A builder of injection moulding cells supplies packaging plants that buy by tender and run three shifts for ten years or more. Today people lift thin-walled cups out of the open mould and pack them. The builder needs an enclosed six-axis robot arm on a pedestal, with a gripper, to do both. The cups are printed outside, so they may be held only by their inner wall, bore 80 mm.

The mould centre lies 1,300 mm above the floor and the carton's set-down level at 750 mm. The flange must get 800 mm out from the arm's upright main axis at both: level at the mould, pointing down at the carton. The hall is hot, oily and hosed down. Cabinet, 6 bar air and concrete floor are there. Two air lines and four signal lines must reach the forearm inside the arm. Tenders score downtime, so a failed motor should come out without disturbing its gearing.

The maker has turning, milling, grinding, sheet-metal, welding and printing shops, and regular suppliers of castings, forgings, extrusions, plastic and rubber mouldings, gears, heat treatment, coatings and electronics.

| Item | Target or limit |
|---|---|
| Volume | 800 a year |
| Reach, main axis to flange | 1,000 mm |
| Load at the flange, gripper included | 7 kg in continuous work; 200 N in short, slow moves |
| Cycle, mould to carton and back | 8 s at most |
| Repeatability, same approach | ±0.1 mm |
| Forearm roll | at least ±240° |
| Protection of the arm | IP65 |
| Mass with pedestal and gripper | 210 kg at most |
| Standing area | 550 × 550 mm at most |
| Tool flange | ISO 9409-1-50-4-M6 |
| Cost to make, without cabinet | 13,000 euros at most |

**Design reasoning**

**Reach and weight**

I start with the reach. The shoulder axis lies 50 mm ahead of the upright axis. Two links of 425 mm and 100 mm from wrist to flange then make 1,000 mm. Mould and carton lie at 1,300 and 750 mm, so I put the shoulder near the middle, at 1,038 mm: 478 in the arm and 560 in the pedestal.

Gravity at full stretch sets the drives. I estimate 19 kg for the upper arm, 14 for the elbow, 6 for the forearm and 4 for the wrist. With 7 kg at the flange the shoulder needs 9.81 × (19×0.2 + 14×0.43 + 6×0.65 + 4×0.85 + 7×0.95) = 233 N m. The elbow needs 9.81 × (6×0.22 + 4×0.43 + 7×0.53) = 66 N m.

| Axis | Needs, 7 kg / 200 N | Drive, rated / peak | Reducer |
|---|---|---|---|
| 1 | about 50 N m to accelerate | 290 / 600 | 400 |
| 2 | 233 / 358 | 290 / 750 | 400 |
| 3 | 66 / 135 | 98 / 280 | 150 |
| 4, wrist bent square | 7 / 20 | 34 / 70 | 50 |
| 5 | 7 / 20 | 20 / 55 | worm |
| 6, load 50 mm off axis | 3 / 10 | 11 / 25 | worm and mitre gears |

So 7 kg at the flange can be held still all day, while 200 N at full stretch draws on the peak ratings of axes 2 and 3.

A sealed motor without a fan sheds little heat, so I allow 16 kPa of shear in its air gap. The large rotor, 54 × 85 mm, then gives 16 kPa × π × 0.054² × 0.085 / 2 = 6.2 N m, above its 5.5 rating. Through 60:1 at 0.88, 5.5 N m makes the 290.

**Hollow joints**

A motor in line with its joint is simpler, but it fills the axis where the wires must pass. I set each motor beside the axis. Its pinion drives a centre gear, and that turns a bought hollow cycloidal reducer with its own main bearing. Cable tubes with bores of 33, 33, 24 and 22 mm run through axes 1 to 4 and keep the oil from the harness. Axis 1 needs far less torque than axis 2, but the cost limit decides: both take the same motor, gears and reducer, so there is one set of parts at 1,600 a year.

The upper arm stands on one side of shoulder and elbow. A fork would add a second bearing and seam at each joint. Here the reducer's bearing takes the overhang, about 31 kg × 9.81 × 0.11 m = 33 N m.

Motors 1 to 3 have ears and are screwed on from behind, so each leaves its reducer in place. Motors 2 and 3 come out under the covers. Their brakes go with them and the arm would drop, so the joint is first let down onto its buffer by short presses of the brake release: joint 2 forward with the forearm in line, joint 3 with the upper arm upright. There gravity only presses it onto the stop, with 233 × sin 149.5° = 118 N m and 66 × sin 132° = 49 N m, or 1.3 and 0.7 kN on the buffers. On joint 2 the fingertips then hang about 130 mm above the floor, so axis 1 first turns the arm to a free side. Motor 1 leaves through the base's floor, which means lifting the arm off its pedestal.

**Bodies**

Base, shoulder, upper arm, elbow, forearm and wrist fork are sand castings in A356. Steel would weigh nearly three times as much at the same wall, and every kilogram past the shoulder costs torque. Die casting can't draw its cores out of these closed bends, and its tools are dear at 800 a year. Sand casting asks for 1.5° of draft, 2.5 mm of stock on machined faces and openings for the core prints, which covers and caps then close. Walls are 9 mm in the shoulder, 8 in the upper arm, 7 in the elbow and 6 in the forearm. The whole 750 N m on the arm's 140 × 100 mm section makes only about 6 MPa, so pouring and stiffness govern.

Each seam of axes 1 to 4 has a 0.5 mm gap. A lip seal in one casting runs on a stainless ring bonded into the other. Covers sit on closed-cell foam, with steel rings at the screws to fix its squeeze.

The pedestal is a welded 250 mm square tube with an 8 mm wall. Under 750 N m it tilts by M L / E I = 2.5 × 10⁻⁵ rad, or 0.025 mm at 1 m. A 150 mm tube would sway by 0.12 mm at a hard stop, more than the 0.1 mm allowed, and the arm would have to wait for it to settle. The top plate is milled after welding.

**A wrist without wires**

Motors in the wrist head would save gearing, but the head is 50 mm wide and the smallest motor 54 mm across. Motors 5 and 6 therefore sit at the end of the forearm, and nothing electric crosses the last two axes. Each drives a worm and a bronze wheel, 36:1. One wheel is keyed to the head's axle. The other turns a gear on that axle, which drives the flange through a mitre pair, so motor 6 has to follow whenever axis 5 bends. Worm and wheel are bought as a matched duplex set; a shim shifts the worm until 0.01 mm of play is left. The head is stainless steel, as it is closest to the spray.

**The forearm's roll**

The harness carries motor phases, brakes, card bus, user lines and two hoses. On axes 1 to 3 it twists along the axis. For a taped bundle with hoses I allow about 180° per metre, so 270° each way would need 1.5 m of straight run, and the forearm ends 345 mm from the elbow axis. I coil it instead. The bundle lies still in a fixed guide tube, leaves by a window, and winds 790 mm round a 42 mm acetal drum. Over the travel the coil goes from 2.8 to 4.3 turns. Its mean radius at the tight end is 790 / (2π × 4.32) = 29 mm, against 26 where the bundle would touch the drum. At the loose end it is 45 mm, inside a bracket that leaves 51.

Three small cards read two encoders each and share one serial pair, which saves wires through axes 1 to 4. The amplifiers stay in the cabinet.

**Smaller pieces**

Spur gears are hobbed in 16MnCr5 and hardened. Gear cases are turned from C45, and brackets are laser-cut and bent. The gripper is a bought pneumatic parallel unit. Its milled fingers open inside the cup, 69 to 89 mm across their lips' corners, and the air supply has to be turned down to suit the cup, by a regulator that must be added.

**Building it**

Motors are built first. On axes 1 to 3 gear case and reducer go in through the seam as one unit, then the motor from behind. On axis 4 the motor goes in before the reducer, which covers its screws. The links are bolted together through their openings. The wrist is built aside, and slides on with its dowels after the harness is laid with axes 1 to 4 at mid travel. Oil, covers, leak test and zero setting follow.

**Check**

- Reach: met, 1,000 mm. At the mould the level flange gets 50 + √(850² − 262²) + 100 = 959 mm out; over the carton, with fingertips at 750 mm, 896. Both pass the 800 asked.
- 7 kg as a steady load: met on axes 1 to 4 and 6. By my 16 kPa rule the small motor gives only 0.44 N m of its rated 0.8, so axis 5 holds 0.44 × 36 × 0.7 = 11 N m continuously. That allows a load centre on axis 6 up to about 50 mm ahead of the flange; beyond that, motor 5 must get a longer rotor, with room for it. Accelerating in each cycle comes on top on every axis: the mean torques have to be worked out, and the motors' heat tested at the hall's temperature.
- 200 N: met for short, slow moves with the load close to the flange. Reducer 3 then carries 135 of its 150 N m, so at full stretch the load's centre may lie only a few centimetres ahead of the flange.
- Cycle: planned moves add up to 6.4 s; to be tested.
- Repeatability: to be tested. Play at the axis 1 pinion is 0.1 mm, or 0.1 / 47.25 / 20 × 1,000 = 0.11 mm at the flange if it is approached from the other side.
- Forearm roll: ±270° for the castings and all that is screwed to them; missed for the two hoses between hatch and valve. The shelf for valve and terminal box, which with its valve reaches 162 mm from the roll axis, would meet the upper arm, 113 mm away, if the elbow folded right back. Axis 3 therefore ends at ±130°, which leaves 50° between the links. The valve begins 232 mm along the forearm and can stand √(162² − 113²) = 116 mm to the side at the arm's face. It stays 232 × sin 50° − 116 × cos 50° = 103 mm from the arm's middle line, and the arm is 84 mm wide to that side. The hoses bow out to 166 mm near the elbow and rub on the upper arm when they are rolled toward it; a closer path past the valve's plug has to be worked out. The coil needs a life test. So do the runs through axes 1 to 3: axis 3 twists 130° in 240 mm, or 540° per metre. That is three times the 180° I allow, so these runs need coils too, for which room has to be found.
- IP65: to be tested.
- Mass: met, 185 kg by estimate against 210.
- Standing area: met, 460 mm square where 550 is allowed.
- Flange: met, four M6 on a 50 mm circle, with a 31.5 mm recess and a 6 mm dowel hole.
- Lines to the forearm: met, two hoses and four wires inside.
- Motor service: met for motors 1 to 3 once their gears' oil is drained and joint 2 or 3 rests on its buffer, with the lift-off for motor 1; missed for 4 to 6. Reducer 4 covers its motor's screws, and for motors 5 and 6 the wrist must come off. Motor 4 must get ears, with room for them in the elbow. For 5 and 6 I ask the buyer: may a spare wrist go on, complete with its motors?
- Cups: the 80 mm bore lies within the fingers' travel; marks on warm cups are to be tested.
- Life: not shown. Ten years on three shifts are up to 39 million cycles of 8 s; the life of reducers, bearings, worm wheels and seals has to be worked out before release.
- Cost: not costed, so the 13,000 euros are open until parts and hours are priced. The shared drive, three motor sizes and sand castings serve it.

Axes 2 and 3 have buffers 2° past their software limits. Axes 1 and 4 to 6 have no buffers and rely on the software limit, which the buyer's safety assessment must accept for 4 to 6. Axis 1 swings the whole arm and must get a stop with buffers, which costs part of its full turn. The mould at −106° and the carton at −175° must stay well inside what is left, so the place of block and lug has to be worked out.

At full speed the stops are missed. Stretched out, the arm has about 15 kg m², and at 400° a second it brings ½ × 15 × 7² = 370 J. A buffer that gives 5 mm, 93 mm from the axis, takes up only 750 × 5 / 93 = 40 J at the drive's peak torque. Longer buffers or a lower top speed have to be worked out. So does how far axis 6 may turn before it winds up the gripper's two hoses, which pass the wrist outside. Some bosses in upper arm and elbow are thicker than the walls that feed them, so the first castings will be cut open. The counterbores of the foot screws are milled open to the outside: closed, the rear ones would leave a rim that thins from 6 mm to nothing. Water runs out there too.

**What can still swing or snap**

The model that follows doesn't yet have a stop for axis 1, stops for full speed, coils for the runs through axes 1 to 3, the closer path for the valve's hoses, ears for motor 4 or a regulator for the gripper's air. All of them hold up its release.

design.py (build123d, millimetres) builds the pieces and their assembly, and ends with product, the parts list, where each made piece names the folder of its shop programs. Its other words: bodies: what moves as one, the first standing still; joins: how the copies of a body hold; joints: a tree, each at 0 in the pose drawn; stops: copies that meet at the end of a range; loops: pins that close a linkage; couples: gears, screws, belts and cables; order: each copy with the way it comes from, and how far; show: about six seconds of the product at work; stands: false if it is held, hung or bolted down; mounted: what a wall, door or bench holds; yearly: how many are made in a year; spec: the ratings, loads, sizes and flows of such a product; drives: what moves each axis; tools: tool points with their payload; harnesses: wires and cables with their ends, holds and runs, cut to length. Part 1 of 5:

FILE: design.py
"""Enclosed six-axis arm, 1,000 mm reach, on its pedestal, with a gripper for unloading a moulding machine."""

import math
from bisect import bisect
from collections import defaultdict
from functools import cache
from itertools import accumulate
from types import SimpleNamespace as Sizes
from typing import NamedTuple

from build123d import *


# ---------------------------------------------------------------- axes
SHOULDER_HEIGHT, SHOULDER_AHEAD = 478, 50
ARM_LENGTH, ELBOW_ASIDE = 425, 50
FOREARM_LENGTH, FLANGE_REACH = 425, 100
POSE = {1: -110, 2: 43, 3: 47, 4: 70, 5: -20, 6: 0}
LIMITS = {1: (-180, 180), 2: (-130, 147.5), 3: (-130, 130), 4: (-270, 270), 5: (-115, 140), 6: (-270, 270)}
OVERTRAVEL = 2  # from a software limit to its buffer
# A notch in each link's rim: at the zero of axes 1 to 4 a 3 mm gauge enters both; at that of axis 6 the neck's shows in the flange's dowel hole
ZERO_MARK, ZERO_RADII = (3, 4), {1: 112, 2: 118, 3: 90, 4: 71, 6: 23.2}

# ---------------------------------------------------------------- fits and allowances
SEAM_GAP, SEAL_GROOVE, SEAL_TRACK = 0.5, (4, 4), 0.5  # between two links a lip seal lies in a groove of the one and runs on a steel ring in the other
CORD, CORD_WIDTH, CORD_DEPTH = 1.5, 2, 1.2  # O-rings on spigots and under the motors
GASKET, GASKET_FOAM = 1, 1.5  # as fitted, as cut
LIMITER = {4: (4.3, 6), 5: (5.3, 7), 6: (6.4, 10)}  # steel rings in a gasket's holes, by screw size: bore and outside
STOCK, CAST_PLAY = 2.5, 3  # on the machined faces of castings, and from a face left as cast to what passes it
DRAFT = math.tan(math.radians(1.5))
LEAD_IN, EDGE = 0.5, 0.3
PLAY, TIGHT, SNUG = 0.04, 0.03, 0.01  # off a spigot, on a pressed seat, on a ball bearing's seat
MILLED_PLAY, SLIDING, END_PLAY = 0.25, 0.02, 0.03  # in a large milled seat, round a bearing's loose ring, along a running gear
SLOT_RUN = 1  # a dowel that only clocks a piece enters a slot that is so much longer than wide
PITCH = {3: 0.5, 4: 0.7, 5: 0.8, 6: 1, 8: 1.25, 10: 1.5, 12: 1.75}
CLEARANCE = {3: 3.4, 4: 4.5, 5: 5.5, 6: 6.6, 8: 9, 10: 11, 12: 14, 16: 18}
HEAD = {3: 5.5, 4: 7, 5: 8.5, 6: 10, 8: 13, 10: 16, 12: 18}
COUNTERBORE = {3: 6.5, 4: 8, 5: 10, 6: 11, 8: 15}
HEX_KEY = {3: 2.5, 4: 3, 5: 4, 6: 5, 8: 6, 10: 8, 12: 10}
KEYWAY = {2: (1.2, 1), 3: (1.8, 1.4), 4: (2.5, 1.8), 5: (3, 2.3), 8: (4, 3.3)}  # DIN 6885: depth in shaft and hub


# ---------------------------------------------------------------- motors: z = 0 is the mounting face, the shaft points to +z
def motor_sizes(**given):
    m = Sizes(**given)
    m.stator_front = -m.front - 2
    m.stator_back = m.stator_front - m.stator[1]
    m.shield_front = m.stator_back - 1
    m.housing_back = m.shield_front - m.spigot
    m.shield_back = m.housing_back - 3
    m.brake_back = m.shield_back - m.brake[1]
    m.pinion_from, m.pinion_to = m.wall + 1, m.wall + 2 + m.gear_width
    m.socket_z = m.stator_back + 11
    return m


LARGE_MOTOR = motor_sizes(size="large", d=86, pilot=(36, 4), front=14, spigot=10, stator=(80, 100), rotor=(54, 85), seat=20, end=12, key=4,
                          bearing="6002", wave_strip=0.6, seal=(15, 26, 7), screw=(5, 14), circle=98, ear=(11, 8), o_ring=62, brake=(82, 30), brake_screw=(4, 30), brake_circle=66,
                          wall=12, module=1.5, teeth=21, gear_width=12, socket=225, window=16, plug="Mini-Fit 2x2",
                          rating="1.7 kW 5.5 N m 6 A", brake_torque=13, grams=(1840, 1260, 1000))
MEDIUM_MOTOR = motor_sizes(size="medium", d=68, pilot=(28, 3), front=12, spigot=9, stator=(62, 60), rotor=(41, 48), seat=14, end=9, key=3,
                           bearing="6000", wave_strip=0.4, seal=(10, 19, 5), screw=(4, 12), circle=78, ear=(9, 7), o_ring=49, brake=(62, 22), brake_screw=(3, 20), brake_circle=52,
                           wall=10, module=1, teeth=25, gear_width=10, socket=90, window=12, plug="Micro-Fit 2x2",
                           rating="900 W 1.8 N m 3.2 A", brake_torque=4, grams=(650, 420, 410))
SMALL_MOTOR = motor_sizes(size="small", d=54, pilot=(24, 3), front=9, spigot=8, stator=(48, 36), rotor=(26, 26), seat=12, end=7, key=2,
                          bearing="698", wave_strip=0.3, seal=(8, 16, 5), screw=(3, 10), circle=33, ear=None, o_ring=38, brake=(42, 20), brake_screw=(3, 20), brake_circle=33,
                          wall=9, module=1, teeth=21, gear_width=8, socket=90, window=12, plug="Micro-Fit 2x2",
                          rating="400 W 0.8 N m 1.5 A", brake_torque=1, grams=(290, 85, 160))
# Motors 1 to 3 have ears (width, thickness) and are screwed on from behind, so that each comes out by itself; the small ones are screwed from the gear side.
MOTOR_EARS, MOTOR_SCREWS, SHIELD_SCREWS = (75, 125, 235, 285), (75, 140, 220, 285), (30, 150, 270)
ENCODER, ENCODER_BORE, ENCODER_CIRCLE = (37, 16), 6, 29
CODE_HUB, REGISTER = (8, 10.5), 2  # from the brake's back to the shaft's end and to the screw's seat; depth of the recesses that centre brake and encoder
BEARINGS = {"698": (8, 19, 6), "6000": (10, 26, 8), "6002": (15, 32, 9), "6201": (12, 32, 10), "7000": (10, 26, 8), "7905": (25, 42, 9)}
WAVE_GAP, WAVE_FREE = 1.2, 1.8  # the spring behind a motor's rear bearing
BACKLASH, WRIST_BACKLASH = 0.05, 0.005  # off each gear's teeth: next to the motors, and in the wrist's last stages, which are set by shims


# ---------------------------------------------------------------- gear modules: z = 0 is the seat in the casting, the motor lies on +x
def module_sizes(**given):
    g = Sizes(**given)
    m = g.motor
    g.size = m.size
    g.offset = m.module * (m.teeth + g.teeth) / 2
    g.gear_from = m.wall + 1.5
    g.gear_to = g.gear_from + m.gear_width
    g.height = g.gear_to + 1.5 + REDUCER_SPIGOT
    g.shoulder = g.height + g.flange
    g.tube_end = 1 if g.size == "small" else -1  # on axis 4 it ends short of the guide's plate
    return g


REDUCER_SPIGOT, TUBE_SEAT, CASE_SCREWS, OIL_PLUG = 6, 18, range(48, 313, 33), 8
EIGHT_BOLTS = [112.5 + 45 * k for k in range(8)]
STOP_HALF, STOP_SCREWS, BUFFER_STUD = 18, (-7.5, 7.5), (6, 6)  # degrees from the middle of a stop block to its ends and screws
LARGE = module_sizes(motor=LARGE_MOTOR, d=200, circle=186, screw=(8, 70), pin=(10, 30), pocket=166, flange=20, barrel=168, output=126, face=91,
                     pilot=(70, 6), bolts=EIGHT_BOLTS, bolt=(10, 35), bolt_circle=100, dowel=(8, 20), floor=16, tube=(38, 33), seal=(38, 50, 7), teeth=63,
                     gear_bore=46, gear_circle=62, gear_screw=(5, 14), input=74, ring=(168, 20), plugs=(75, (46, 270)), ratio=20, seam=218,
                     stop=Sizes(radii=(84.5, 101), saddle=(38, 20), screw=(8, 55), pin=(10, 50), buffer=(16, 16), buffer_z=79),
                     rating="400 N m", grams=(5400, 5200, 900))
MEDIUM = module_sizes(motor=MEDIUM_MOTOR, d=154, circle=142, screw=(6, 55), pin=(8, 22), pocket=130, flange=14, barrel=128, output=98, face=73,
                      pilot=(56, 5), bolts=EIGHT_BOLTS, bolt=(8, 25), bolt_circle=76, dowel=(6, 16), floor=13, tube=(28, 24), seal=(28, 38, 7), teeth=74,
                      gear_bore=36, gear_circle=50, gear_screw=(4, 12), input=60, ring=(126, 15), plugs=(53, (190, 280)), ratio=21, seam=174,
                      stop=Sizes(radii=(64.5, 78.5), saddle=(30, 14), screw=(6, 40), pin=(8, 35), buffer=(14, 10), buffer_z=62),
                      rating="150 N m", grams=(2400, 2300, 480))
SMALL = module_sizes(motor=SMALL_MOTOR, d=127, circle=119, screw=(4, 45), pin=(4, 14), pocket=110, flange=10, barrel=108, output=78, face=62,
                     pilot=(44, 4), bolts=(0, 60, 120, 180, 215, 325), bolt=(6, 20), bolt_circle=60, dowel=(5, 12), floor=10, tube=(26, 22), seal=(26, 37, 7), teeth=63,
                     gear_bore=33, gear_circle=45, gear_screw=(4, 10), input=54, ring=(107, 11), plugs=(44, (205, 280)), ratio=17, seam=136, stop=None,
                     rating="50 N m", grams=(1300, 1100, 300))

# ---------------------------------------------------------------- pedestal
PEDESTAL_HEIGHT, PEDESTAL_TURN, PLATE, TOP_THICK = 560, 10, 20, 18
FLOOR_PLATE, FLOOR_CORNER, ANCHOR_PITCH = 460, 62, 360
COLUMN, COLUMN_WALL, COLUMN_RADIUS, TOP_PLATE, TOP_EAR = 250, 8, 20, 266, 26

# ---------------------------------------------------------------- base: +x is the plug side
BASE_TURN = -90 - POSE[1]
BASE_HEIGHT, BASE_BORE, BASE_FLOOR, BASE_SEAT = 196, 218, 12, 186
FOOT_CIRCLE, FOOT_ANGLES, FOOT_HEIGHT, FOOT_POCKET = 284, (180, 60, 300), 22, 25
FOOT_WASHER, FOOT_DOWEL, FOOT_DOWELS = (13, 24, 2.5), (8, 20), (238, (90, 270))
MOTOR_PORT, MOTOR_PORT_X = (120, 12), -52  # motor 1 goes in through the floor
DRAIN, DRAIN_FACE, DRAIN_DROP, DRAIN_RING = 6, 115, 10, 10  # the way out for the oil of axis 1
FOOT_SPREADS = (64, 36, 36)  # degrees to each side over which a lug dies out
BASE_RADIUS, BASE_FLARE = 118, (7, 4)
FRONT_LUG, REAR_LUG = [(15, 76, 5), (23, 130, 3)], [(38, 70, 3)]  # swells: how far each stands out, how high it reaches, how sharply it ends
PANEL_X, PANEL_Z, PANEL, PANEL_THICK, PANEL_WINDOW, PANEL_WALL = 103, 92, (116, 136), 4, (92, 112), 13
SOCKET_AT, SOCKET_CUT, SOCKET_SCREWS, SOCKET_BODY = (0, -30), (65, 35), (83, 32), (73, 43, 28)  # heavy-duty housing, size 10 B
PANEL_AIR, PANEL_USER, SELECTOR_AT, BUTTON_AT = [(-32, 8), (-10, 8)], (28, 8), (-22, 38), (22, 38)

# ---------------------------------------------------------------- shoulder: +y forward, the upper arm on -x
SHOULDER_WALL, COVER_WALL = 9, 5
SKIRT_RADII, SKIRT_BORE, BEND_FOOT, LEDGE_WAVE = (114, 127), 208, 352, (55, 15)
ARM_SEAM, SHOULDER_SEAT, BARREL_BORE, MOTOR_2_SWING = 163, 94, 206, 13
BEND_TILT = math.degrees(math.atan2(SHOULDER_AHEAD, SHOULDER_HEIGHT - BEND_FOOT))
BEND_DROP = math.hypot(SHOULDER_AHEAD, SHOULDER_HEIGHT - BEND_FOOT)
# The bend's sections in its own plane through axis 2: inner point, outer point, half width.
BEND_ROWS = [((-116, -150), (117, -150), 117), ((-117, -138), (120, -113), 119), ((-118, -130), (119, -70), 120), ((-120, -125), (106, -19), 121),
             ((-122, -122), (77, 30), 121), ((-124, -121), (35, 72), 121), ((-127, -121), (-14, 101), 121), ((-132, -121), (-62, 117), 121),
             ((-141, -121), (-105, 121), 121), ((-154, -121), (-142, 121), 121), ((-172, -121), (-172, 121), 121)]
SHOULDER_COVER = Sizes(slant=38, out=13, rim=8.5, screws=[(-56, -82), (-56, 82), (152, 0)])

# ---------------------------------------------------------------- upper arm: +y toward the elbow, +z outward from its seams
ARM_WALL, ARM_PARTING, ARM_BLEND, CAP_FACE, CAP_HEIGHT = 8, 56, 3.8, 110, 11
HUBS = {2: Sizes(y=0, drive=LARGE, outline=[(121, -STOCK), (122.5, ARM_PARTING), (121, 84), (116, 99), (104, CAP_FACE + STOCK)], recess=208,
                 mouth=170, cap=210, cap_circle=186, cap_screws=range(0, 360, 60)),
        3: Sizes(y=ARM_LENGTH, drive=MEDIUM, outline=[(92, -STOCK), (93.5, ARM_PARTING), (89, 76), (82, 95), (72, CAP_FACE + STOCK)], recess=164,
                 mouth=108, cap=145, cap_circle=123, cap_screws=range(45, 360, 90))}
# Rows: place along the link, from and to across, from and to in height, fullness (above, below), height of the widest line.
BEAM_ROWS = [(10, -112, 112, 6, 105, 2.8, 55), (80, -102, 102, 5, 106, 3, 55), (180, -84, 84, 4, 107, 3.2, 55), (290, -70, 70, 4, 105, 3.2, 55),
             (360, -66, 66, 4, 103, 3, 55), (415, -66, 66, 5, 102, 3, 55)]
RIB_X, RIB, TIE_BARS, TIE_BAR = 30, (6, 30), [(102, 62, -1), (350, 68, 1)], 10
TIE_HORN = 38  # from a cross bar toward its hub
ARM_EARTH = (-50, 55)

# ---------------------------------------------------------------- elbow: origin where axes 3 and 4 cross, +y along the forearm
ELBOW_WALL, ELBOW_BARREL, ELBOW_BORE, NOSE, NOSE_BORE = 7, 184, 160, 100, 129
ELBOW_SEAM = ARM_SEAM - ELBOW_ASIDE
ELBOW_SEAT, NOSE_SEAT, MOTOR_3_SWING = 78, 70, 20
ELBOW_ROWS = [(-147, -52, -18, -20, 20, 2.5, 0), (-144, -64, -3, -42, 42, 2.7, 0), (-133, -73, 12, -64, 64, 2.9, 0), (-108, -80, 32, -84, 84, 3, 0),
              (-75, -83, 56, -97, 97, 2.9, 0), (-40, -84, 79, -102, 102, 2.7, 0), (0, -83, 93, -101, 101, 2.4, 0), (35, -81, 91, -94, 94, 2.2, 0),
              (70, -76, 80, -82, 82, 2, 0), (NOSE + STOCK, -73, 73, -73, 73, 2, 0)]
ELBOW_COVER = Sizes(slant=35, out=46, rim=6.5, screws=[(-88, -76), (-88, 76), (68, 0)])

# ---------------------------------------------------------------- forearm: the wrist bends furthest toward +z
FOREARM_WALL, FORK_BACK = 6, 80
FOREARM_END = FOREARM_LENGTH - FORK_BACK
WRIST_SECTION = (-65, 65, -58, 31, (3.3, 5), 0)
FOREARM_ROWS = [(NOSE + SEAM_GAP - STOCK, -73, 73, -73, 73, (2, 2), 0), (160, -71, 71, -71, 70, (2.1, 2.1), 0), (220, -68, 68, -67, 64, (2.6, 3.1), 0),
                (270, -66, 66, -63, 56, (3.1, 4.2), 0), (322, -65, 65, -59, 33, (3.3, 5), 0), (FOREARM_END + STOCK, *WRIST_SECTION)]
HATCH_AT, HATCH_SLOPE, HATCH, HATCH_WINDOW, HATCH_THICK = (0, 208, 61), 6, (78, 112), (56, 90), 3
HATCH_AIR, HATCH_USER = [(-16, 33), (3, 33)], (-8, 12)  # all ahead of the harness coil
PAD_X, PADS = 72, (240, 280)

# ---------------------------------------------------------------- wrist: origin where axes 4, 5 and 6 cross
FORK_ROWS = [(-FORK_BACK - STOCK, *WRIST_SECTION), (-60, -64, 64, -57, 35, (3.4, 5), 0), (-25, -62, 62, -56, 44, (3.8, 4.8), 0),
             (0, -60, 60, -55, 46, (4, 4.6), 0), (22, -58, 58, -52, 40, (4, 4.6), 0), (35, -56, 56, -43, 30, (4, 4.4), 0),
             (43, -54, 54, -27, 18, (4, 4), 0), (47, -51, 51, -9, 7, (4, 4), 0)]
HEAD_WIDTH, HEAD_RADIUS, HEAD_SHOULDER, NECK, NECK_END = 50, 30, 33, 48, 86
CHEEK = HEAD_WIDTH / 2 + SEAM_GAP
CHEEK_BOSS, CHEEK_FACE, CHEEK_POCKET, CHEEK_FLOOR, CHEEK_HOLE, CHEEK_PAD = 84, 55, 60, 32, 46, 60
CHEEK_SEAL, SLEEVE_BORE, SLEEVE_FROM, CROSS_GEAR_ROOM = (45, 52, 4), 40, 18, 41
SLEEVE_TRACK = CHEEK_SEAL[0] + 2 * TIGHT
WRIST_CAP, WRIST_CAP_CIRCLE, WRIST_CAP_TOP, SHIM = 78, 69, 62, (22, 31.9, 0.3)
WORM_X, WORM_DROP, WORM_MODULE, WHEEL_TEETH, WORM_LEAD_ANGLE, WORM_HALF = 40, 35, 1.5, 36, 5.5, 11
WHEEL_PITCH = WORM_MODULE * WHEEL_TEETH / math.cos(math.radians(WORM_LEAD_ANGLE))
WORM_PITCH, WORM_LEAD = 2 * WORM_DROP - WHEEL_PITCH, math.pi * WHEEL_PITCH / WHEEL_TEETH
WORM_TIP, WORM_ROOT, WORM_GROOVE = WORM_PITCH + 2 * WORM_MODULE, WORM_PITCH - 2.5 * WORM_MODULE, 1
WORM_BORE, WORM_NOSE, WORM_SEAT, WORM_SHIM = 20, (16, 24), -57, (10.1, 14, 1.5)
WORM_BEARINGS_BACK = WORM_SEAT - 2 * BEARINGS["7000"][2]
KEEPER, KEEPER_THREAD, KEEPER_CORE = (20, 6.5), (28, 1, 5), 8  # bore and length; diameter, pitch and length; depth of the tap's hole
WHEEL_FROM, WHEEL_TO, WHEEL_SEAT, WHEEL_RIM, COLLAR = WORM_X - 6, WORM_X + 6, 28, 58.5, 30
AXLE, JOURNAL, JOURNAL_FROM, THRUST = 16, 12, 49, (20, 3)
MITRE_MODULE, MITRE_TEETH, MITRE_FACE, MITRE_DISH, MITRE_SHIM = 2.5, 14, 6.5, 15, (36, 41.9, 0.5)
FLANGE_BEARINGS, FLANGE_HUB, FLANGE_TANG, NUT_THREAD = (25, 60), 30, (22, 14), 44
FLANGE, FLANGE_THICK, FLANGE_CIRCLE, FLANGE_RECESS = 63, 12, 50, (31.5, 6)  # ISO 9409-1-50-4-M6
CARRIER, CARRIER_THICK, CARRIER_PLAY = (59.5, -52, 25, 20, 25), 20, 0.4  # its socket: half width, bottom, top, corner radii below and above
WRIST_BOSSES = [(-43, 14, 22), (13, 18, 18)]  # in the socket's floor and roof: how far each reaches, half its width there and at its root
WRIST_SCREWS, WRIST_GRIP = [(9.5, -49, 0), (13, 21.5, 10)], 7  # two pairs: x, z, and the slant that takes the driver past the head
WRIST_DOWEL, WRIST_DOWELS, CARRIER_DOWELS = (5, 12), [(0, z) for _, z, _ in WRIST_SCREWS], [(-30, 15), (30, 15)]
WRIST_MOTOR_X = 28
WRIST_MOTOR_Z = math.sqrt((SMALL_MOTOR.module * SMALL_MOTOR.teeth) ** 2 - (WORM_X - WRIST_MOTOR_X) ** 2) - WORM_DROP
CARRIER_SCREWS = [(-44, 13), (0, 6), (44, 13), (0, -36)]
CARRIER_SEAL = Sizes(bore=53, cord=1, width=1.5, depth=0.75, off=2, bend=4)  # an O-ring round each pair of pinions keeps the wrist's oil from the forearm
SOCKET_Y = FOREARM_END - CARRIER_THICK

# ---------------------------------------------------------------- harness brackets and cards
SHEET, STANDOFF, BOARD = 2, 8, 1.6
CARD, BASE_CARD, CARD_INSET = (42, 56), (50, 76), 4
CLAMP_PITCH, CLAMP_LENGTH, CLINCH_HOLE = 22, 12, 5.4
EARTH_AT = {"base": (28, 98), "shoulder": (-22, 70), "elbow": (0, 14), "forearm": (42, 16)}
RING_TERMINAL, WASHER = 0.8, (4.3, 8, 0.5)
BRACKETS = {"base": Sizes(off=22, width=100, foot=50, leg=106, hole=5.5, screws=[(-25, 40), (25, 40)], clamp=(0, 118), cards=[(CARD, (28, 62)), (BASE_CARD, (-24, 64))]),
            "shoulder": Sizes(off=22, width=60, foot=58, leg=104, hole=11, screws=None, drive=LARGE, clamp=(0, 94), cards=[]),
            "elbow": Sizes(off=16, width=36, foot=42, leg=36, hole=4.5, screws=[(-12, 33), (12, 33)], clamp=(0, 26), cards=[]),
            "nose": Sizes(off=16, width=44, foot=40, leg=74, hole=4.5, screws=[(-12, 32), (12, 32)], clamp=None, cards=[(CARD, (0, 44))]),
            "forearm": Sizes(off=56, edges=(-18, 9), foot=(17, 30, -27), leg=66, hole=6.6, screws=None, drive=SMALL, clamp=None, cards=[(CARD, (-12, -10))])}
for name, b in BRACKETS.items():
    b.earth = EARTH_AT.get(name)
    b.tongue = (CLAMP_PITCH + 12, b.clamp[1] + 8) if name == "base" else None  # it carries the clamp clear of the cards
    b.from_behind = name in ("base", "shoulder")  # the clamp's screws go through the leg first, and into its cap
LARGE.bracket, MEDIUM.bracket, SMALL.bracket = ("base", 180, 5), ("elbow", 90, 4), ("nose", 115, 4)  # name, bearing from the motor, thread

# ---------------------------------------------------------------- harness coil of axis 4, on a reel that stands still; z as in the gear module
REEL_BEARING = 160  # in the gear module: it goes in with axis 4 at 70 degrees, where its x and y are those of the forearm's floor
GUIDE, GUIDE_WALL, GUIDE_SPAN, GUIDE_WINDOW, GUIDE_PLAY = 20, 1.5, (-8, 130), (69, 91), 0.2
GUIDE_PLATE, GUIDE_EAR, GUIDE_CIRCLE, GUIDE_EARS = 28, 13, 52, (190, 290)
DRUM, DRUM_SPAN, DRUM_SCREW, DRUM_SCREW_Z, DRUM_SCREW_SEAT = 42, (85, 136), (4, 30), 118, 12
OUTLET, OUTLET_DEPTH, OUTLET_BEARING = 18, 12, -41  # the slot by which the harness leaves the reel; an output bolt goes in by it too
REEL_CHEEK, REEL_CHEEK_SCREWS = 104, (31, (40, 190))
BUNDLE, COIL_TURNS, COIL_LENGTH, TIE_HOLE = 9.7, 4, 790, 4.5  # whole turns, less the angle between its ends
COIL_START, COIL_END = (40, 32, 0), (43, -52, 30)  # its ties, on the reel's cheek and the forearm bracket's wall: radius, bearing, and slant toward the drum
WALL, WALL_CORNER, WALL_TAB, DRIVER_HOLE = (-52, 50, -32), 16, (12, -38, -24), 11  # its two ends and its top; the tab's width, tip and root
MOUTH_SIDE, MOUTH_DROP, MOUTH_PLAY, MOUTH_CORNER = 2, 20, 1, 30  # reel and bracket pass the forearm's mouth together, this far beside and below the axis

# ---------------------------------------------------------------- what the forearm and the flange carry
SHELF, SHELF_AT, SHELF_THICK = (190, 76), (39, 0), 5
BOX, BOX_AT = (88, 40, 46), (-8, -16)
VALVE, VALVE_AT = (64, 44, 32), (98, -6)
BAR, BAR_AT, BAR_SCREWS = (16, 160, 25), (52, 70), (-70, -42)
ADAPTER, GRIPPER, JAW, JAW_X, JAW_STROKE, FINGER = 12, (76, 24, 40), (22, 14, 8), 20, 5, (22, 14, 48, 7)


# ================================================================ modelling helpers
class Holes(NamedTuple):
    """Like holes, drilled into a face against its normal."""
    at: Plane
    points: list
    d: float
    depth: float
    kind: str = "through"  # through, blind, tapped, tapped through, reamed, reamed through, flat
    sink: tuple = ()  # (diameter, depth) of a counterbore, or (diameter,) of a countersink

    @property
    def drilled(self):
        """Diameter and depth of the drilled hole."""
        if "tapped" in self.kind:
            return round(self.d - PITCH[self.d] + 0.001, 1), self.depth + (0 if "through" in self.kind else 2.5 * PITCH[self.d])
        if "reamed" in self.kind:
            return round(self.d - (0.2 if self.d < 13 else 0.5), 1), self.depth + (0 if "through" in self.kind else 1)
        return self.d, self.depth


class Slot(NamedTuple):
    """A slot for a dowel, milled into a face; it points toward the spigot or dowel that centres the piece."""
    at: Plane
    centre: tuple
    dowel: float
    depth: float
    toward: tuple = (0, 0)

    @property
    def outline(self):
        width, (x, y, _) = self.dowel + PLAY, Vector(self.centre) - Vector(self.toward)
        with BuildSketch(self.at) as outline:
            with Locations(self.centre):
                SlotOverall(width + SLOT_RUN, width, math.degrees(math.atan2(y, x)))
        return outline.sketch


def polar(radius, angle):
    return radius * math.cos(math.radians(angle)), radius * math.sin(math.radians(angle))


def circle_of(diameter, angles):
    return [polar(diameter / 2, a) for a in angles]


def corners(width, height, centre=(0, 0)):
    return [(centre[0] + i * width / 2, centre[1] + j * height / 2) for i, j in ((-1, -1), (1, -1), (1, 1), (-1, 1))]


def back(plane):
    """The same plane, seen from behind."""
    return Plane(plane.origin, plane.x_dir, -plane.z_dir)


def top(z):
    return Plane.XY.offset(z)


def countersink(d):
    return (2.24 * d + 0.4,)  # ISO 10642, the head 0.2 under the face


def chamfered(profile):
    """The corners of a half section; a third number on a corner is its chamfer."""
    points = []
    for k, corner in enumerate(profile):
        if len(corner) == 2:
            points.append(corner)
            continue
        for other in (profile[k - 1], profile[(k + 1) % len(profile)]):
            share = corner[2] / math.dist(corner[:2], other[:2])
            points.append((corner[0] + (other[0] - corner[0]) * share, corner[1] + (other[1] - corner[1]) * share))
    return points


def spun(profile):
    """A solid of revolution about z from corners (radius, z)."""
    return Solid.revolve(Face(Wire.make_polygon([(r, 0, z) for r, z in chamfered(profile)])), 360, Axis.Z)


def turned(profile, at=Plane.XY, mode=Mode.ADD):
    """Revolves a half section into the part that is being built."""
    with BuildSketch(Plane(at.origin, at.x_dir, -at.y_dir)) as half:
        Polygon(*chamfered(profile), align=None)
    revolve(half.sketch, Axis(at.origin, at.z_dir), mode=mode)


def ring(bore, outside, z0, z1, edge=0):
    """Half section of a ring, or of a disc if the bore is 0."""
    return [(d / 2, z, edge) if edge and d else (d / 2, z) for d, z in ((bore, z0), (outside, z0), (outside, z1), (bore, z1))]


def bored(d, floor, mouth, at=Plane.XY):
    """A bore from its mouth down to its floor, with a lead-in."""
    turned([(0, floor), (d / 2, floor), (d / 2, mouth - LEAD_IN), (d / 2 + LEAD_IN, mouth), (0, mouth)], at, Mode.SUBTRACT)


def faced(d, at, clear=8):
    """Takes the stock off a round face."""
    turned(ring(0, d, 0, clear), at, Mode.SUBTRACT)


def seam_face(axis, g, at, deep):
    """The groove for a seam's seal or its track, and on the plane's +x the zero mark."""
    turned(ring(g.seam - SEAL_GROOVE[0], g.seam + SEAL_GROOVE[0], -deep, 0), at, Mode.SUBTRACT)
    zero_mark(axis, at)


def zero_mark(axis, at):
    with BuildSketch(at) as notch:
        with Locations((ZERO_RADII[axis] + 6, 0)):
            SlotOverall(12, ZERO_MARK[0])
    extrude(notch.sketch, -ZERO_MARK[1], mode=Mode.SUBTRACT)


def drill(*patterns):
    """Cuts hole patterns into the part that is being built."""
    cutters = []
    for h in patterns:
        d, depth = h.drilled
        if "through" in h.kind or h.kind == "flat":
            end = h.depth + 0.5 * ("through" in h.kind)
            section_ = [(0, -end), (h.d / 2, -end)]
        else:
            section_ = [(0, -depth - d / 2 * math.tan(math.radians(20))), (d / 2, -depth)] + ([(d / 2, -h.depth), (h.d / 2, -h.depth)] if d < h.d else [])
        if len(h.sink) == 2:
            section_ += [(h.d / 2, -h.sink[1]), (h.sink[0] / 2, -h.sink[1])]
        elif h.sink:
            section_ += [(h.d / 2, (h.d - h.sink[0]) / 2)]
        cutter = spun(section_ + [((h.sink or (h.d,))[0] / 2, 0), (0, 0)])
        cutters += [h.at.location * Pos(x, y) * cutter for x, y in h.points]
    if cutters:
        add(cutters, mode=Mode.SUBTRACT)


def slotted(slot):
    extrude(slot.outline, slot.depth, dir=-slot.at.z_dir, mode=Mode.SUBTRACT)


def limiter_holes(points, screw):
    drill(Holes(top(GASKET_FOAM), points, LIMITER[screw][1] - 0.4, GASKET_FOAM))  # they grip their rings


def block(size, z0, z1, at=Plane.XY, centre=(0, 0), radius=0, mode=Mode.ADD):
    """Extrudes a rectangle, with round corners if it has a radius."""
    with BuildSketch(at.offset(z0)) as outline:
        with Locations(centre):
            RectangleRounded(*size[:2], radius) if radius else Rectangle(*size[:2])
    extrude(outline.sketch, z1 - z0, dir=at.z_dir, mode=mode)


def hexagon(across_flats, z0, z1, mode=Mode.ADD):
    with BuildSketch(top(z0)) as outline:
        RegularPolygon(across_flats / 2, 6, major_radius=False)
    extrude(outline.sketch, z1 - z0, mode=mode)


def key_seat(d, width, z0, z1):
    """DIN 6885 seat on the +x side of a shaft."""
    with BuildSketch(Plane((d / 2 - KEYWAY[width][0], 0, (z0 + z1) / 2), (0, 0, 1), (1, 0, 0))) as outline:
        SlotOverall(z1 - z0, width)
    extrude(outline.sketch, width, mode=Mode.SUBTRACT)


def keyway(d, width, z0, z1):
    """DIN 6885 keyway on the +x side of a bore."""
    reach = d / 2 + KEYWAY[width][1]
    block((reach, width), z0, z1, centre=(reach / 2, 0), mode=Mode.SUBTRACT)


def half_tooth(pitch_d, teeth, radius, backlash=BACKLASH, pressure=20):
    """Half the angle, in degrees, that an involute tooth takes up at that radius."""
    def involute(a):
        return math.tan(a) - a
    base = pitch_d / 2 * math.cos(math.radians(pressure))
    return math.degrees(math.pi / 2 / teeth - backlash / pitch_d + involute(math.radians(pressure)) - involute(math.acos(min(base / radius, 1))))


def gear_face(module, teeth, pitch_d=None):
    """Section of an involute gear with a tooth on +x."""
    pitch_d = pitch_d or module * teeth
    root, tip = pitch_d / 2 - 1.25 * module, pitch_d / 2 + module
    radii = [pitch_d / 2 + module * k for k in (-0.9, -0.45, 0, 0.5, 1)]
    flank = [(root, half_tooth(pitch_d, teeth, radii[0]) + math.degrees(0.2 * module / root))] + [(r, half_tooth(pitch_d, teeth, r)) for r in radii]
    edges = []
    for k in range(teeth):
        middle, step = 360 * k / teeth, 360 / teeth
        rising, falling = [Vector(polar(r, middle - a)) for r, a in flank], [Vector(polar(r, middle + a)) for r, a in flank[::-1]]
        edges += [Edge.make_spline(rising), Edge.make_three_point_arc(rising[-1], polar(tip, middle), falling[0]), Edge.make_spline(falling),
                  Edge.make_line(falling[-1], polar(root, middle + step - flank[0][1]))]
    return Face(Wire(edges))


def section(y, x0, x1, z0, z1, n_above, n_below, mid):
    """The outline across a link at y. n is 2 for an ellipse and more for a fuller shape; both halves lean in from mid by the draft."""
    x, half, edges = (x0 + x1) / 2, (x1 - x0) / 2, []
    for high, power in ((z1 - mid, n_above), (z0 - mid, n_below)):
        lean = DRAFT * abs(high)
        turns = [k * math.pi / 400 for k in range(401)]
        rise = [abs(math.sin(t)) ** (2 / power) if 0 < k < 400 else 0 for k, t in enumerate(turns)]
        fine = [(x + (half - lean * r) * math.copysign(abs(math.cos(t)) ** (2 / power), math.cos(t)), y, mid + high * r) for t, r in zip(turns, rise)]
        run = [0, *accumulate(math.dist(a, b) for a, b in zip(fine, fine[1:]))]
        spots = [(bisect(run, s := run[-1] * k / 12) - 1, s) for k in range(1, 12)]
        between = [Vector(fine[i]) + (Vector(fine[i + 1]) - Vector(fine[i])) * ((s - run[i]) / (run[i + 1] - run[i])) for i, s in spots]
        ways = [Vector(-lean, 0, way * high).normalized() * (run[-1] / 12) for way in (1, -1)]
        edges.append(Edge.make_spline([Vector(fine[0]), *between, Vector(fine[-1])], ways, parameters=list(range(13)), scale=False))
    return Wire(edges)


def even(rows, count=16):
    """Rows at even steps, on curves that pass through the given ones and never overshoot them."""
    steps = [math.hypot(b[0] - a[0], max(abs(v - u) for u, v in zip(a[1:5], b[1:5]))) for a, b in zip(rows, rows[1:])]
    rates = [[(v - u) / h for u, v in zip(a, b)] for a, b, h in zip(rows, rows[1:], steps)]
    slopes = [rates[0], *([2 * p * q / (p + q) if p * q > 0 else 0 for p, q in zip(a, b)] for a, b in zip(rates, rates[1:])), rates[-1]]
    for i in range(count):
        s, k = i * sum(steps) / (count - 1), 0
        while k < len(steps) - 1 and s > steps[k]:
            s, k = s - steps[k], k + 1
        t, h = s / steps[k], steps[k]
        yield [(1 + 2 * t) * (1 - t) ** 2 * a + t * (1 - t) ** 2 * h * p + t * t * (3 - 2 * t) * b + t * t * (t - 1) * h * q
               for a, b, p, q in zip(rows[k], rows[k + 1], slopes[k], slopes[k + 1])]


def body(rows, wall=0):
    """A smooth solid along y through the rows; with a wall, the room inside it."""
    rows = [(*r[:5], *(r[5] if isinstance(r[5], tuple) else (r[5], r[5])), r[6]) for r in rows]
    near = [(rows[max(k - 1, 0)], rows[min(k + 1, len(rows) - 1)]) for k in range(len(rows))]
    rows = [(r[0], *(r[i] + wall * math.hypot(1, (b[i] - a[i]) / (b[0] - a[0])) * (1 if i % 2 else -1) for i in range(1, 5)), *r[5:])
            for r, (a, b) in zip(rows, near)]
    return Solid.make_loft([section(*r) for r in even(rows)])


def loop(points):
    """A smooth closed curve through evenly spread points."""
    return Wire([Edge.make_spline([Vector(p) for p in points], periodic=True, parameters=list(range(len(points) + 1)))])


def seam_outline(skin, plane, inset, count=36):
    """Points, in the plane, of the line where it cuts the skin, moved inward by inset."""
    cut = plane.to_local_coords(max(skin.intersect(Face.make_rect(900, 900, plane)).faces(), key=lambda f: f.area))
    rim, centre, points = cut.outer_wire(), cut.center(), []
    for k in range(count):
        point, across = rim.position_at(k / count), rim.tangent_at(k / count).cross(Vector(0, 0, 1))
        point += across * math.copysign(inset, across.dot(centre - point))
        points.append((point.X, point.Y))
    return points


# ================================================================ where the gear modules and covers lie, each in its link
DRIVE_1 = Plane((0, 0, BASE_SEAT), (-1, 0, 0), (0, 0, 1))
DRIVE_2 = Plane((-SHOULDER_SEAT, SHOULDER_AHEAD, SHOULDER_HEIGHT), (0, *polar(1, MOTOR_2_SWING - 90)), (-1, 0, 0))
DRIVE_3 = Plane((-ELBOW_SEAT, 0, 0), (0, *polar(1, 180 + MOTOR_3_SWING)), (-1, 0, 0))
DRIVE_4 = Plane((0, NOSE_SEAT, 0), (0, 0, 1), (0, 1, 0))
SEAM_1, SEAM_2 = DRIVE_1.offset(BASE_HEIGHT - BASE_SEAT), DRIVE_2.offset(ARM_SEAM - SHOULDER_SEAT)
SEAM_3, SEAM_4 = DRIVE_3.offset(ELBOW_SEAM - ELBOW_SEAT), DRIVE_4.offset(NOSE - NOSE_SEAT)
OUTPUT_1 = Plane((0, 0, BASE_SEAT + LARGE.face), (-1, 0, 0), (0, 0, 1))
OUTPUT_2 = top(SHOULDER_SEAT + LARGE.face - ARM_SEAM - SEAM_GAP)
OUTPUT_3 = Plane((0, ARM_LENGTH, ELBOW_SEAT + MEDIUM.face - ELBOW_SEAM - SEAM_GAP), (1, 0, 0), (0, 0, 1))
OUTPUT_4 = Plane((0, NOSE_SEAT + SMALL.face, 0), (1, 0, 0), (0, 1, 0))
HUBS[2].output, HUBS[3].output = OUTPUT_2, OUTPUT_3
PILOT_DEPTH = 7
# The two faces of each seam, with +x toward their zero marks.
SEAL_FACES = {1: SEAM_1, **{axis: Plane(seam.origin, mark, seam.z_dir) for axis, seam, mark in ((2, SEAM_2, (0, 1, 0)), (3, SEAM_3, (0, 0, -1)), (4, SEAM_4, (0, 0, -1)))}}
TRACK_FACES = {1: Plane((0, 0, BASE_HEIGHT + SEAM_GAP), (0, 1, 0), (0, 0, -1)), **{axis: Plane((0, hub.y, 0), (-1, 0, 0), (0, 0, -1)) for axis, hub in HUBS.items()},
               4: Plane((0, NOSE + SEAM_GAP, 0), (0, 0, -1), (0, -1, 0))}
PANEL_FACE = Plane((PANEL_X, 0, PANEL_Z), (0, 1, 0), (1, 0, 0))
BEND = Pos(0, SHOULDER_AHEAD, SHOULDER_HEIGHT) * Rot(-BEND_TILT, 0, 0)
SHOULDER_COVER.face = Plane(BEND * Rot(0, 90 - SHOULDER_COVER.slant, 0)).offset(SHOULDER_COVER.out)
ELBOW_COVER.face = Plane((0, 0, 0), polar(1, 90 - ELBOW_COVER.slant), polar(1, -ELBOW_COVER.slant)).offset(ELBOW_COVER.out)
HATCH_FACE = Plane(Pos(HATCH_AT) * Rot(-HATCH_SLOPE, 0, 0))
PAD_FACE = Plane((-PAD_X, sum(PADS) / 2, 0), (0, 0, 1), (-1, 0, 0))
PAD_POINTS = [(0, y - sum(PADS) / 2) for y in PADS]


def along_y(y):
    """A plane across the forearm or wrist that looks toward the flange; its second axis is the link's -z."""
    return Plane((0, y, 0), (1, 0, 0), (0, 1, 0))


# ================================================================ motors
def shield_screw_planes(m, d):
    return [Plane((*polar(d / 2, m.socket + 90 + a), m.housing_back + 4.5), (0, 0, 1), polar(1, m.socket + 90 + a)) for a in SHIELD_SCREWS]


def brake_points(m):
    return circle_of(m.brake_circle, [m.socket - 90 + a for a in SHIELD_SCREWS])


def encoder_points(m):
    return circle_of(ENCODER_CIRCLE, (m.socket - 90, m.socket + 90))


def mirrored(points):
    """The same points, as the plane that looks the other way has them."""
    return [(x, -y) for x, y in points]


def socket_plane(m, d, z):
    return Plane((*polar(d / 2, m.socket), z), polar(1, m.socket + 90), polar(1, m.socket))


def motor_housing_profile(m):
    (_, seat, width), (_, seal, seal_width), (pilot, nose), stator = BEARINGS[m.bearing], m.seal, m.pilot, m.stator[0]
    flange = [((m.circle + m.ear[0]) / 2 + EDGE, z) for z in (0, -m.ear[1])] + [(m.d / 2, -m.ear[1])] if m.ear else [(m.d / 2, 0, LEAD_IN)]
    return [(seal / 2, nose, LEAD_IN), ((pilot - PLAY) / 2, nose, LEAD_IN), ((pilot - PLAY) / 2, 0), *flange, (m.d / 2, m.housing_back, EDGE),
            (stator / 2, m.housing_back, LEAD_IN), (stator / 2, m.stator_front), (stator / 2 - 2, m.stator_front), (stator / 2 - 2, -m.front),
            ((seat - SNUG) / 2, -m.front, LEAD_IN), ((seat - SNUG) / 2, width - m.front), (seal / 2 - 1, width - m.front), (seal / 2 - 1, nose - seal_width),
            (seal / 2, nose - seal_width)]


def ear_outline(m):
    with BuildSketch() as outline:
        Circle(m.d / 2 + EDGE)
        for angle in MOTOR_EARS:
            SlotCenterPoint(polar(m.circle / 2 - 6, angle), polar(m.circle / 2, angle), m.ear[0])
        fillet([v for v in outline.vertices() if abs(math.hypot(v.X, v.Y) - m.d / 2 - EDGE) < 0.01 and abs(v.Y) > 1], m.ear[0] / 2 + 1)
    return outline.sketch


def motor_housing_holes(m):
    d, length = m.screw
    reach = length - (m.wall - d - 0.5)
    return [Holes(back(top(-m.ear[1])), circle_of(m.circle, MOTOR_EARS), CLEARANCE[d], m.ear[1]) if m.ear
            else Holes(Plane.XY, circle_of(m.circle, MOTOR_SCREWS), d, reach + 1.5, "tapped"),
            Holes(socket_plane(m, m.d, m.socket_z), [(0, 0)], m.window, (m.d - m.stator[0]) / 2 + 1),
            *[Holes(at, [(0, 0)], CLEARANCE[3], (m.d - m.stator[0]) / 2, sink=countersink(3)) for at in shield_screw_planes(m, m.d)]]


def make_motor_housing(m):
    with BuildPart() as housing:
        turned(motor_housing_profile(m))
        if m.ear:
            extrude(ear_outline(m), -m.housing_back, both=True, mode=Mode.INTERSECT)
        turned(ring(m.o_ring + CORD - CORD_WIDTH, m.o_ring + CORD + CORD_WIDTH, -CORD_DEPTH, 0), mode=Mode.SUBTRACT)
        drill(*motor_housing_holes(m))
    return housing.part


def end_shield_profile(m):
    (_, seat, width), spigot = BEARINGS[m.bearing], m.stator[0] - PLAY
    seat, width, register = seat + SLIDING, width + WAVE_GAP, m.brake[0] / 2
    return [(seat / 2, m.shield_front, LEAD_IN), (spigot / 2, m.shield_front, LEAD_IN), (spigot / 2, m.housing_back), (m.d / 2, m.housing_back, EDGE),
            (m.d / 2, m.shield_back - REGISTER, EDGE), (register, m.shield_back - REGISTER, LEAD_IN), (register, m.shield_back),
            (m.seal[1] / 2 - 1, m.shield_back), (m.seal[1] / 2 - 1, m.shield_front - width), (seat / 2, m.shield_front - width)]


def end_shield_holes(m):
    return [Holes(back(top(m.shield_back)), mirrored(brake_points(m)), m.brake_screw[0], m.spigot + 3, "tapped through"),
            *[Holes(at, [(0, 0)], 3, 6.5, "tapped") for at in shield_screw_planes(m, m.stator[0])]]


def make_end_shield(m):
    with BuildPart() as shield:
        turned(end_shield_profile(m))
        drill(*end_shield_holes(m))
    return shield.part


def make_wave_spring(m):
    """Three waves, at their free height."""
    outside, rise = BEARINGS[m.bearing][1] / 2 - 0.3, (WAVE_FREE - m.wave_strip) / 2
    rims = [loop([(*polar(r, a), z + rise * math.cos(math.radians(3 * a))) for a in range(0, 360, 10)]).edge()
            for r, z in ring(1.6 * outside, 2 * outside, -m.wave_strip / 2, m.wave_strip / 2)]
    with BuildPart() as spring:
        add(Solid(Shell([Face.make_surface_from_curves(a, b) for a, b in zip(rims, rims[1:] + rims[:1])])))
    return spring.part


def motor_keys(m):
    """From and to of the keys for the pinion and the brake disc."""
    length = m.gear_width - 2
    return [(z, z + length) for z in (m.pinion_from + 1.5, m.shield_back - 2 - length)]

def motor_shaft_profile(m):
    bore, width = BEARINGS[m.bearing][0] + SNUG, BEARINGS[m.bearing][2]
    nose, tail, tip = (m.end + TIGHT) / 2, m.brake_back + 2, m.brake_back - CODE_HUB[0]
    return [(0, m.pinion_to), (nose, m.pinion_to, LEAD_IN), (nose, m.pinion_from), (bore / 2, m.pinion_from), (bore / 2, -m.front), (m.seat / 2, -m.front, EDGE),
            (m.seat / 2, m.shield_front, EDGE), (bore / 2, m.shield_front), (bore / 2, m.shield_front - width - 1), (m.end / 2, m.shield_front - width - 2),
            (m.end / 2, tail), (ENCODER_BORE / 2, tail - 1), (ENCODER_BORE / 2, tip, LEAD_IN), (0, tip)]


def code_disc_thread(m):
    return Holes(back(top(m.brake_back - CODE_HUB[0])), [(0, 0)], 3, 7, "tapped")


def make_motor_shaft(m):
    with BuildPart() as shaft:
        turned(motor_shaft_profile(m))
        drill(code_disc_thread(m))
        for z0, z1 in motor_keys(m):
            key_seat(m.end, m.key, z0, z1)
    return shaft.part


def pinion_profile(m):
    tip = m.module * (m.teeth + 2) / 2
    return [(m.end / 2, m.pinion_from, EDGE), (tip, m.pinion_from), (tip, m.pinion_to), (m.end / 2, m.pinion_to, EDGE)]


def bore_of(profile):
    """What a ring's half section leaves open round the axis."""
    (r, z0, edge), z1 = profile[0], profile[-1][1]
    return [(0, z0), (r + edge, z0), (r, z0 + edge), (r, z1 - edge), (r + edge, z1), (0, z1)]


def make_pinion(m):
    with BuildPart() as pinion:
        extrude(Pos(0, 0, m.pinion_from) * gear_face(m.module, m.teeth), m.pinion_to - m.pinion_from, dir=(0, 0, 1))
        turned(bore_of(pinion_profile(m)), mode=Mode.SUBTRACT)
        keyway(m.end, m.key, m.pinion_from, m.pinion_to)
    return pinion.part


def make_stator(m):
    """Potted winding, with the socket for its three phases and earth in its side."""
    side = {"Mini-Fit 2x2": (10, 9), "Micro-Fit 2x2": (7.2, 6)}[m.plug]
    with BuildPart() as stator:
        turned(ring(m.rotor[0] + 1, m.stator[0] - PLAY, m.stator_back, m.stator_front, LEAD_IN))
        block((side[0], side[0]), -side[1], 1, socket_plane(m, m.stator[0], m.socket_z), mode=Mode.SUBTRACT)
    return stator.part


def make_rotor(m):
    middle = (m.stator_front + m.stator_back) / 2
    with BuildPart() as rotor:
        turned(ring(m.seat + PLAY, m.rotor[0], middle - m.rotor[1] / 2, middle + m.rotor[1] / 2, LEAD_IN))
    return rotor.part


def brake_socket(m):
    return socket_plane(m, m.brake[0], m.brake_back + 6)


def brake_seat(m):
    """Where the heads of the brake's screws bear."""
    return m.shield_back + 1.75 * m.brake_screw[0] - m.brake_screw[1]


def make_brake(m):
    d, rim = m.brake_screw[0], m.brake_back - REGISTER
    with BuildPart() as brake:
        turned(ring(m.end + 8, m.brake[0] - SLIDING, rim, m.shield_back, EDGE))
        bored(ENCODER[0], -REGISTER, 0, back(top(rim)))
        turned(ring(0, m.brake_circle - 7, m.shield_back - 6.2, m.shield_back - 2.8), mode=Mode.SUBTRACT)
        drill(Holes(back(top(rim)), mirrored(brake_points(m)), CLEARANCE[d], m.shield_back - rim, sink=(COUNTERBORE[d], brake_seat(m) - rim)),
              Holes(back(top(m.brake_back)), mirrored(encoder_points(m)), 3, 6, "tapped"))
        block((7.6, 6), -5, 1, brake_socket(m), mode=Mode.SUBTRACT)
    return brake.part


def make_brake_disc(m):
    z0, z1 = m.shield_back - 1 - m.gear_width, m.shield_back - 1
    with BuildPart() as disc:
        turned(ring(m.end, m.end + 7, z0, z1, EDGE))
        turned(ring(m.end + 6, m.brake_circle - 8, m.shield_back - 6, m.shield_back - 3))
        keyway(m.end, m.key, z0, z1)
    return disc.part


ENCODER_SOCKET = Plane((0, ENCODER[0] / 2, -10), (1, 0, 0), (0, 1, 0))


def make_encoder():
    with BuildPart() as encoder:
        turned(ring(COUNTERBORE[3], ENCODER[0] - SLIDING, -ENCODER[1], 0, EDGE))
        turned(ring(0, 13, 3 - ENCODER[1], 0), mode=Mode.SUBTRACT)
        turned(ring(0, 22, -7, -4), mode=Mode.SUBTRACT)
        drill(Holes(back(top(-ENCODER[1])), circle_of(ENCODER_CIRCLE, (0, 180)), CLEARANCE[3], ENCODER[1], sink=(6, 4)))
        block((12, 4.8), -4.5, 1, ENCODER_SOCKET, mode=Mode.SUBTRACT)
    return encoder.part


def make_code_disc():
    """Its blind hub is drawn onto the shaft's end by a central screw."""
    with BuildPart() as disc:
        turned(ring(CLEARANCE[3], 12, -CODE_HUB[1], -1, EDGE))
        bored(ENCODER_BORE + SLIDING, -CODE_HUB[0], -1)
        turned(ring(10, 21, -6.5, -4.5))
    return disc.part


# ================================================================ gear modules of axes 1 to 4
def bolt_points(g):
    return circle_of(g.bolt_circle, g.bolts)


def motor_seat_holes(m, at):
    """Blind threads for a motor with ears; else screw holes, sunk from the gear side of its wall."""
    d, length = m.screw
    if m.ear:
        return Holes(back(at), circle_of(m.circle, MOTOR_EARS), d, length - m.ear[1] + 1.3, "tapped")
    return Holes(at.offset(m.wall), circle_of(m.circle, MOTOR_SCREWS), CLEARANCE[d], m.wall, sink=(COUNTERBORE[d], d + 0.5))


def bracket_plane(g):
    """Where a harness bracket stands on the back of a gear case."""
    return Plane((0, 0, 0), polar(1, g.bracket[1] + 90), (0, 0, -1))


def gear_case_profile(g):
    wall, (_, seal, width) = g.motor.wall, g.seal
    return [(g.tube[0] / 2 + 1, 0), ((g.d - MILLED_PLAY) / 2, 0, LEAD_IN), ((g.d - MILLED_PLAY) / 2, g.height, LEAD_IN), (g.pocket / 2, g.height, 0.8), (g.pocket / 2, wall),
            (seal / 2, wall, LEAD_IN), (seal / 2, wall - width), (g.tube[0] / 2 + 1, wall - width)]


def gear_case_holes(g):
    return [Holes(top(g.height), circle_of(g.circle, CASE_SCREWS), CLEARANCE[g.screw[0]], g.height),
            motor_seat_holes(g.motor, Plane(Pos(g.offset, 0))),
            Holes(top(g.motor.wall), circle_of(2 * g.plugs[0], g.plugs[1]), OIL_PLUG, g.motor.wall, "tapped through"),
            Holes(bracket_plane(g), BRACKETS[g.bracket[0]].screws, g.bracket[2], 2 * g.bracket[2] - 2.5, "tapped")]


def guide_threads():
    return Holes(back(Plane.XY), mirrored(circle_of(GUIDE_CIRCLE, GUIDE_EARS)), 4, 5.5, "tapped")


def gear_case_slot(g):
    return Slot(top(g.height), (g.circle / 2, 0), g.pin[0], g.pin[0] + 1)


def stop_threads(g):
    d, length = g.stop.screw
    return Holes(top(g.height), circle_of(g.circle, STOP_SCREWS), d, length - g.stop.saddle[1] - g.flange + 2, "tapped")


def make_gear_case(g):
    with BuildPart() as case:
        turned(gear_case_profile(g))
        bored(g.motor.pilot[0], -g.motor.wall, 0, back(Plane(Pos(g.offset, 0))))
        drill(*gear_case_holes(g))
        slotted(gear_case_slot(g))
        if g.stop:
            drill(stop_threads(g))
        if g is SMALL:
            drill(guide_threads())
    return case.part


def centre_gear_profile(g):
    tip = g.motor.module * (g.teeth + 2) / 2
    return [(g.gear_bore / 2, g.gear_from, LEAD_IN), (tip, g.gear_from), (tip, g.gear_to), (g.gear_bore / 2, g.gear_to, LEAD_IN)]


def centre_gear_holes(g):
    d = g.gear_screw[0]
    return Holes(back(top(g.gear_from)), circle_of(g.gear_circle, range(45, 360, 90)), CLEARANCE[d], g.motor.gear_width, sink=(COUNTERBORE[d], d + 0.2))


def make_centre_gear(g):
    with BuildPart() as gear:
        extrude(Pos(0, 0, g.gear_from) * gear_face(g.motor.module, g.teeth), g.motor.gear_width, dir=(0, 0, 1))
        turned(bore_of(centre_gear_profile(g)), mode=Mode.SUBTRACT)
        drill(centre_gear_holes(g))
    return gear.part


def cable_tube_profile(g):
    (outside, bore), collar, shank, seat = g.tube, g.face + g.pilot[1], (g.tube[0] - PLAY) / 2, g.tube[0] / 2 + TIGHT
    return [(bore / 2, g.tube_end, 0.8), (shank, g.tube_end, 0.8), (shank, g.face - TUBE_SEAT - 1), (seat, g.face - TUBE_SEAT), (seat, collar),
            (outside / 2 + 2, collar), (outside / 2 + 2, collar + 2, EDGE), (bore / 2, collar + 2, 1.5)]


def make_cable_tube(g):
    """Pressed into the reducer's output; it keeps the oil from the harness."""
    with BuildPart() as tube:
        turned(cable_tube_profile(g))
    return tube.part


def make_reducer_case(g):
    rear, spigot, groove = g.height - REDUCER_SPIGOT, (g.pocket - PLAY) / 2, g.height - 4.5
    race, shoulder, screws = g.output / 2 + 0.05, g.shoulder, [*CASE_SCREWS, *(STOP_SCREWS if g.stop else ())]
    with BuildPart() as case:
        turned([(race, rear), (spigot, rear, LEAD_IN), (spigot, groove), (g.pocket / 2 - CORD_DEPTH, groove), (g.pocket / 2 - CORD_DEPTH, groove + CORD_WIDTH),
                (spigot, groove + CORD_WIDTH), (spigot, g.height), (g.d / 2, g.height, LEAD_IN), (g.d / 2, shoulder, EDGE), (g.barrel / 2, shoulder),
                (g.barrel / 2, g.face - 3, 2), (race, g.face - 3), (race, g.face - 12), (race + 6, g.face - 12), (race + 6, rear + 8), (race, rear + 8)])
        drill(Holes(top(shoulder), circle_of(g.circle, screws), CLEARANCE[g.screw[0]], g.flange), Holes(top(shoulder), [(g.circle / 2, 0)], g.pin[0], g.flange))
    return case.part


def filler_points(g):
    """The large reducer is filled and vented through its output, from inside the link that it turns."""
    return [(-g.bolt_circle / 2, 0)] if g is LARGE else []


def reducer_output_holes(g):
    return [Holes(top(g.face), bolt_points(g), g.bolt[0], g.bolt[1] - g.floor + 3, "tapped"), Holes(top(g.face), filler_points(g), OIL_PLUG, 10, "tapped")]
